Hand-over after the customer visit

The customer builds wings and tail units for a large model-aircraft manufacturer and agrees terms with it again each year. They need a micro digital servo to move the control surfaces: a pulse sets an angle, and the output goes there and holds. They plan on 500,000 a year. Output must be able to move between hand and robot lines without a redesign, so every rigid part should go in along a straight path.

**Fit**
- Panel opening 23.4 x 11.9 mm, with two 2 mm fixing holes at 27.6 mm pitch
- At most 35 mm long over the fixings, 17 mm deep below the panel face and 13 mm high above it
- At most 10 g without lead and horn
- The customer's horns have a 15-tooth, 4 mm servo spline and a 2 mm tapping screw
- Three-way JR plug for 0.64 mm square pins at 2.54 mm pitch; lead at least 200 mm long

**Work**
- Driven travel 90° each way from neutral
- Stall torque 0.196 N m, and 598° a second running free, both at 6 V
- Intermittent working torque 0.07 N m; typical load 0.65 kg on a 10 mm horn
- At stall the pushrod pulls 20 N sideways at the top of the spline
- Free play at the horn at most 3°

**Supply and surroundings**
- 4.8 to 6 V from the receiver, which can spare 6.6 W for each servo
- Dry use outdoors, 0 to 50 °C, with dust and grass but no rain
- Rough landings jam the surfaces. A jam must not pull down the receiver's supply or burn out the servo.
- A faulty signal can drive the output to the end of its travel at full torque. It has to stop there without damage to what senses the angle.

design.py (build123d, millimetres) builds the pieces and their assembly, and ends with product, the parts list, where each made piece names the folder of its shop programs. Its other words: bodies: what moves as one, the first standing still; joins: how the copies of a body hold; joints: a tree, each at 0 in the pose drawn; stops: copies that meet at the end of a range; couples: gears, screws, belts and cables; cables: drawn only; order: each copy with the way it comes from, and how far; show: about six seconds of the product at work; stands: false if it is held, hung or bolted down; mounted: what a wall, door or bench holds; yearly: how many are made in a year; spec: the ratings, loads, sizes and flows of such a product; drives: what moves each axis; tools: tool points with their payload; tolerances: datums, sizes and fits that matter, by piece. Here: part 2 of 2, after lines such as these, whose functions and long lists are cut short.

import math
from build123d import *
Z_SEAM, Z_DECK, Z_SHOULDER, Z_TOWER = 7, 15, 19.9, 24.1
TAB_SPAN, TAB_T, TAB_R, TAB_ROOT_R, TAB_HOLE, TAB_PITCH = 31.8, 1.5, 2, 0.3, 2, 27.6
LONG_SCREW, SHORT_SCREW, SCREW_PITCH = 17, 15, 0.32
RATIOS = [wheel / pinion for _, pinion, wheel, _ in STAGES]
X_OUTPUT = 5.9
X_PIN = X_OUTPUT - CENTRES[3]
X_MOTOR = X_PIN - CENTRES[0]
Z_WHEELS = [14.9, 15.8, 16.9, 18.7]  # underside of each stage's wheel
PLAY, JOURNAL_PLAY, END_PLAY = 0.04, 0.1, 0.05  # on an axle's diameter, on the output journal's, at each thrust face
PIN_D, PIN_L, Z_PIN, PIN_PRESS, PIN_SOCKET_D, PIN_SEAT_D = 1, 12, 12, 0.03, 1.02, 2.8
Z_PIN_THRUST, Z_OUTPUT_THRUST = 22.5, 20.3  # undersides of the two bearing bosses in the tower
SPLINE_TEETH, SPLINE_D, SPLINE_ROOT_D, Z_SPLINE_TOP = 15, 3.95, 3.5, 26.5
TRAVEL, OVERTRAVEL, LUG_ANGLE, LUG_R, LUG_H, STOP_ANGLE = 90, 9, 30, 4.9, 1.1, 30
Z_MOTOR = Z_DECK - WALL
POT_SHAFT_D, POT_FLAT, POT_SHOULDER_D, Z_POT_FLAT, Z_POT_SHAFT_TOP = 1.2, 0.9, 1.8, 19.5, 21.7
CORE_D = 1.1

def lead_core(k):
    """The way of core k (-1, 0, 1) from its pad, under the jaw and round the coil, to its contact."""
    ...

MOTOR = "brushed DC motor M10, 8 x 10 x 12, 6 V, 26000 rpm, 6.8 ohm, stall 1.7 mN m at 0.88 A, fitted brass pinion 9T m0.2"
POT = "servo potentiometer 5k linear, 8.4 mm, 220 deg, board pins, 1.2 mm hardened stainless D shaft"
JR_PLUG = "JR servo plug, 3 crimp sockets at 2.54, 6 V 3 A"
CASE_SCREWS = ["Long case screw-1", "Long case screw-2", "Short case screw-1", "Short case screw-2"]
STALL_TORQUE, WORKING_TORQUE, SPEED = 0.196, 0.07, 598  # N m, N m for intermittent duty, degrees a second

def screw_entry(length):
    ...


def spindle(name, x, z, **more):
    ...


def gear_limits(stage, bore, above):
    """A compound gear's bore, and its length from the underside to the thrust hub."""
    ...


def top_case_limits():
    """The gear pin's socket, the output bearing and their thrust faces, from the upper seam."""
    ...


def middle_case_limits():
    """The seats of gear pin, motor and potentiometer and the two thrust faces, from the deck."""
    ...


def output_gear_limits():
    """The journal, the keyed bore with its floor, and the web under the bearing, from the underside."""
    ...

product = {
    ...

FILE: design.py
    "pieces": {
        "Top case": {"folder": "top_case", "material": "PA6", "finish": "black plastic"},
        "Middle case": {"folder": "middle_case", "material": "PA6", "finish": "black plastic"},
        "Bottom cover": {"folder": "bottom_cover", "material": "PA6", "finish": "black plastic"},
        # Unlike materials meet in every mesh. The third gear carries the two heaviest, and is steel; the second is hard-anodised dark grey.
        "First gear": {"folder": "first_gear", "material": "PA6-GF30", "finish": "white plastic"},
        "Second gear": {"folder": "second_gear", "material": "aluminium 7075-T6", "finish": "#5f5e5a plastic"},
        "Third gear": {"folder": "third_gear", "material": "stainless steel 17-4PH", "finish": "steel"},
        "Output gear": {"folder": "output_gear", "material": "acetal (POM)", "finish": "white plastic"},
        "Control board": {"folder": "control_board", "material": "FR4", "finish": "green"},
        "Side label": {"folder": "side_label", "material": "PET", "finish": "#3b3a38 plastic"},
        "Top label": {"folder": "top_label", "material": "PET", "finish": "#f7a846 plastic"},
        "Gear pin": {"bought": f"needle roller {PIN_D} x {PIN_L}, hardened and ground", "material": "bearing steel 100Cr6", "finish": "steel", "grams": 0.07},
        "Motor can": {"bought": MOTOR, "material": "steel", "finish": "nickel", "grams": 2.3},
        "Motor end cap": {"bought": MOTOR, "material": "PA6", "finish": "black plastic", "grams": 0.2},
        "Motor rotor": {"bought": MOTOR, "material": "steel", "finish": "copper", "grams": 0.9},
        "Motor pinion": {"bought": MOTOR, "material": "brass", "finish": "brass", "grams": 0.03},
        "Potentiometer body": {"bought": POT, "material": "PBT-GF30", "finish": "green plastic", "grams": 0.45},
        "Potentiometer shaft": {"bought": POT, "material": "stainless steel 420", "finish": "steel", "grams": 0.25},
        "Long case screw": {**screw_entry(LONG_SCREW), "grams": 0.11},
        "Short case screw": {**screw_entry(SHORT_SCREW), "grams": 0.1},
        "Plug housing": {"bought": JR_PLUG, "material": "PA6", "finish": "black plastic", "grams": 0.18},
        "Plug contact": {"bought": JR_PLUG, "material": "phosphor bronze", "finish": "gold", "grams": 0.06},
    },
    "tolerances": {
        "Top case": top_case_limits(),
        "Middle case": middle_case_limits(),
        "First gear": gear_limits(0, PIN_D + PLAY, Z_WHEELS[2]),
        "Second gear": gear_limits(1, POT_SHAFT_D + PLAY, Z_WHEELS[3]),
        "Third gear": gear_limits(2, PIN_D + PLAY, Z_PIN_THRUST),
        "Output gear": output_gear_limits(),
    },
    "bodies": {
        "case": ["Middle case-1"],
        "output": ["Output gear-1", "Potentiometer shaft-1"],
        "third gear": ["Third gear-1"],
        "second gear": ["Second gear-1"],
        "first gear": ["First gear-1"],
        "rotor": ["Motor rotor-1", "Motor pinion-1"],
    },
    "joins": [
        ["Gear pin-1", "Middle case-1", "press"],
        ["Potentiometer body-1", "Middle case-1", "press"],
        ["Motor can-1", "Middle case-1", "glue"],
        ["Motor pinion-1", "Motor rotor-1", "press"],
        ["Output gear-1", "Potentiometer shaft-1", "press"],
        ["Control board-1", "Motor end cap-1", "solder"],
        ["Control board-1", "Potentiometer body-1", "solder"],
        ["Side label-1", "Middle case-1", "glue"],
        ["Side label-1", "Bottom cover-1", "glue"],
        ["Top label-1", "Top case-1", "glue"],
    ],
    "joints": [
        spindle("output", X_OUTPUT, Z_TOWER, range=[-TRAVEL, TRAVEL]),
        spindle("third gear", X_PIN, Z_WHEELS[2]),
        spindle("second gear", X_OUTPUT, Z_WHEELS[1]),  # it runs on the potentiometer's shaft, which itself turns in the case
        spindle("first gear", X_PIN, Z_WHEELS[0]),
        spindle("rotor", X_MOTOR, Z_MOTOR),
    ],
    "stops": [{"joint": "output", "at": end, "between": ["Output gear-1", "Top case-1"]} for end in (-TRAVEL - OVERTRAVEL, TRAVEL + OVERTRAVEL)],
    "couples": [
        {"follows": "third gear", "drive": "output", "ratio": -RATIOS[3], "between": ["Third gear-1", "Output gear-1"]},
        {"follows": "second gear", "drive": "third gear", "ratio": -RATIOS[2], "between": ["Second gear-1", "Third gear-1"]},
        {"follows": "first gear", "drive": "second gear", "ratio": -RATIOS[1], "between": ["First gear-1", "Second gear-1"]},
        {"follows": "rotor", "drive": "first gear", "ratio": -RATIOS[0], "between": ["Motor pinion-1", "First gear-1"]},
    ],
    "drives": [{"joint": "output", "by": ["Motor can-1", "Motor rotor-1"], "rated": WORKING_TORQUE, "peak": STALL_TORQUE, "speed": SPEED, "brake": False}],
    "tools": [{"on": "Output gear-1", "at": [X_OUTPUT, 0, Z_SPLINE_TOP], "payload_kg": 0.65}],
    # Supply: 4.8 to 6 V from the receiver, 0.2 A running and 0.8 A stalled; red core to J1.2, brown to J1.1 (28 AWG).
    # Logic: 3.3 V from regulator U2, 5 mA, for controller U1, the bridge's logic and the potentiometer.
    # Motor: bridge U3 (1.8 A; forward, reverse, brake and coast, with its own dead time and short-circuit and heat cut-outs), its tabs soldered into M1.
    # Resettable fuse F1 (0.75 A hold) feeds the bridge alone: it carries the working 0.32 A when hot, and keeps a short off the receiver's supply.
    # A stall is ended by U1, which falls back to the working current after 3 s without motion. U1 also brakes the motor to a stop before it reverses it.
    # Command pulse: yellow core to J1.3, through R1 to U1, whose firmware closes the position loop and is not listed
    # Potentiometer: its pins are soldered into J2 (3.3 V, wiper to U1's converter, ground). No holding brake and no stop button.
    "cables": [
        *[{"d": CORE_D, "finish": colour, "through": lead_core(k)} for k, colour in zip((-1, 0, 1), ("#5e3430 plastic", "#e0401e plastic", "#ffc814 plastic"))],
    ],
    "order": [
        {"put": ["Middle case-1"]},
        {"put": ["Gear pin-1"], "from": [0, 0, 1], "travel": 6},
        {"put": ["Potentiometer body-1", "Potentiometer shaft-1"], "from": [0, 0, 1], "travel": 16},
        {"put": ["Motor can-1", "Motor end cap-1", "Motor rotor-1", "Motor pinion-1"], "from": [0, 0, -1], "travel": 12},
        # The board goes over the motor's tabs and the potentiometer's pins in one move; all five are soldered on its open underside
        {"put": ["Control board-1"], "from": [0, 0, -1], "travel": 4},
        # The plug comes with the board, on the lead that is already soldered to it
        {"put": ["Plug housing-1", "Plug contact-1", "Plug contact-2", "Plug contact-3"], "from": [1, 0, 0], "travel": 10},
        {"put": ["First gear-1"], "from": [0, 0, 1], "travel": 11},
        {"put": ["Second gear-1"], "from": [0, 0, 1], "travel": 10},
        {"put": ["Third gear-1"], "from": [0, 0, 1], "travel": 9},
        # A gripper has turned the shaft's flat to neutral; the lug goes on in line with it
        {"put": ["Output gear-1"], "from": [0, 0, 1], "travel": 7},
        # Teeth and axles are greased before the case is closed; the grease is not drawn
        {"put": ["Top case-1"], "from": [0, 0, 1], "travel": 14},
        {"put": ["Bottom cover-1"], "from": [0, 0, -1], "travel": 9},
        {"put": CASE_SCREWS, "from": [0, 0, -1], "travel": 20},
        {"put": ["Side label-1"], "from": [0, -1, 0], "travel": 4},
        {"put": ["Top label-1"], "from": [0, 0, 1], "travel": 8},
    ],
    "show": [
        {"move": {"output": TRAVEL}, "seconds": 1.2},
        {"move": {"output": -TRAVEL}, "seconds": 2},
        {"move": {"output": 30}, "seconds": 1.2},
        {"move": {"output": -30}, "seconds": 0.8},
        {"move": {"output": 0}, "seconds": 0.8},
    ],
    "stands": False, "mounted": ["Top case-1"],  # in use its two tabs are screwed to the model; loose, it also stands on its cover
    "spec": {"grams": 9.4, "volts": 6, "watts": 6.6, "mates": [["Top case-1", f"holes {TAB_PITCH}"]],
             "loads": [{"joint": "output", "newton_metres": STALL_TORQUE},
                       {"on": "Output gear-1", "newtons": 20, "way": [0, 1, 0], "at": [X_OUTPUT, 0, Z_SPLINE_TOP]}]},  # the pushrod at stall
}
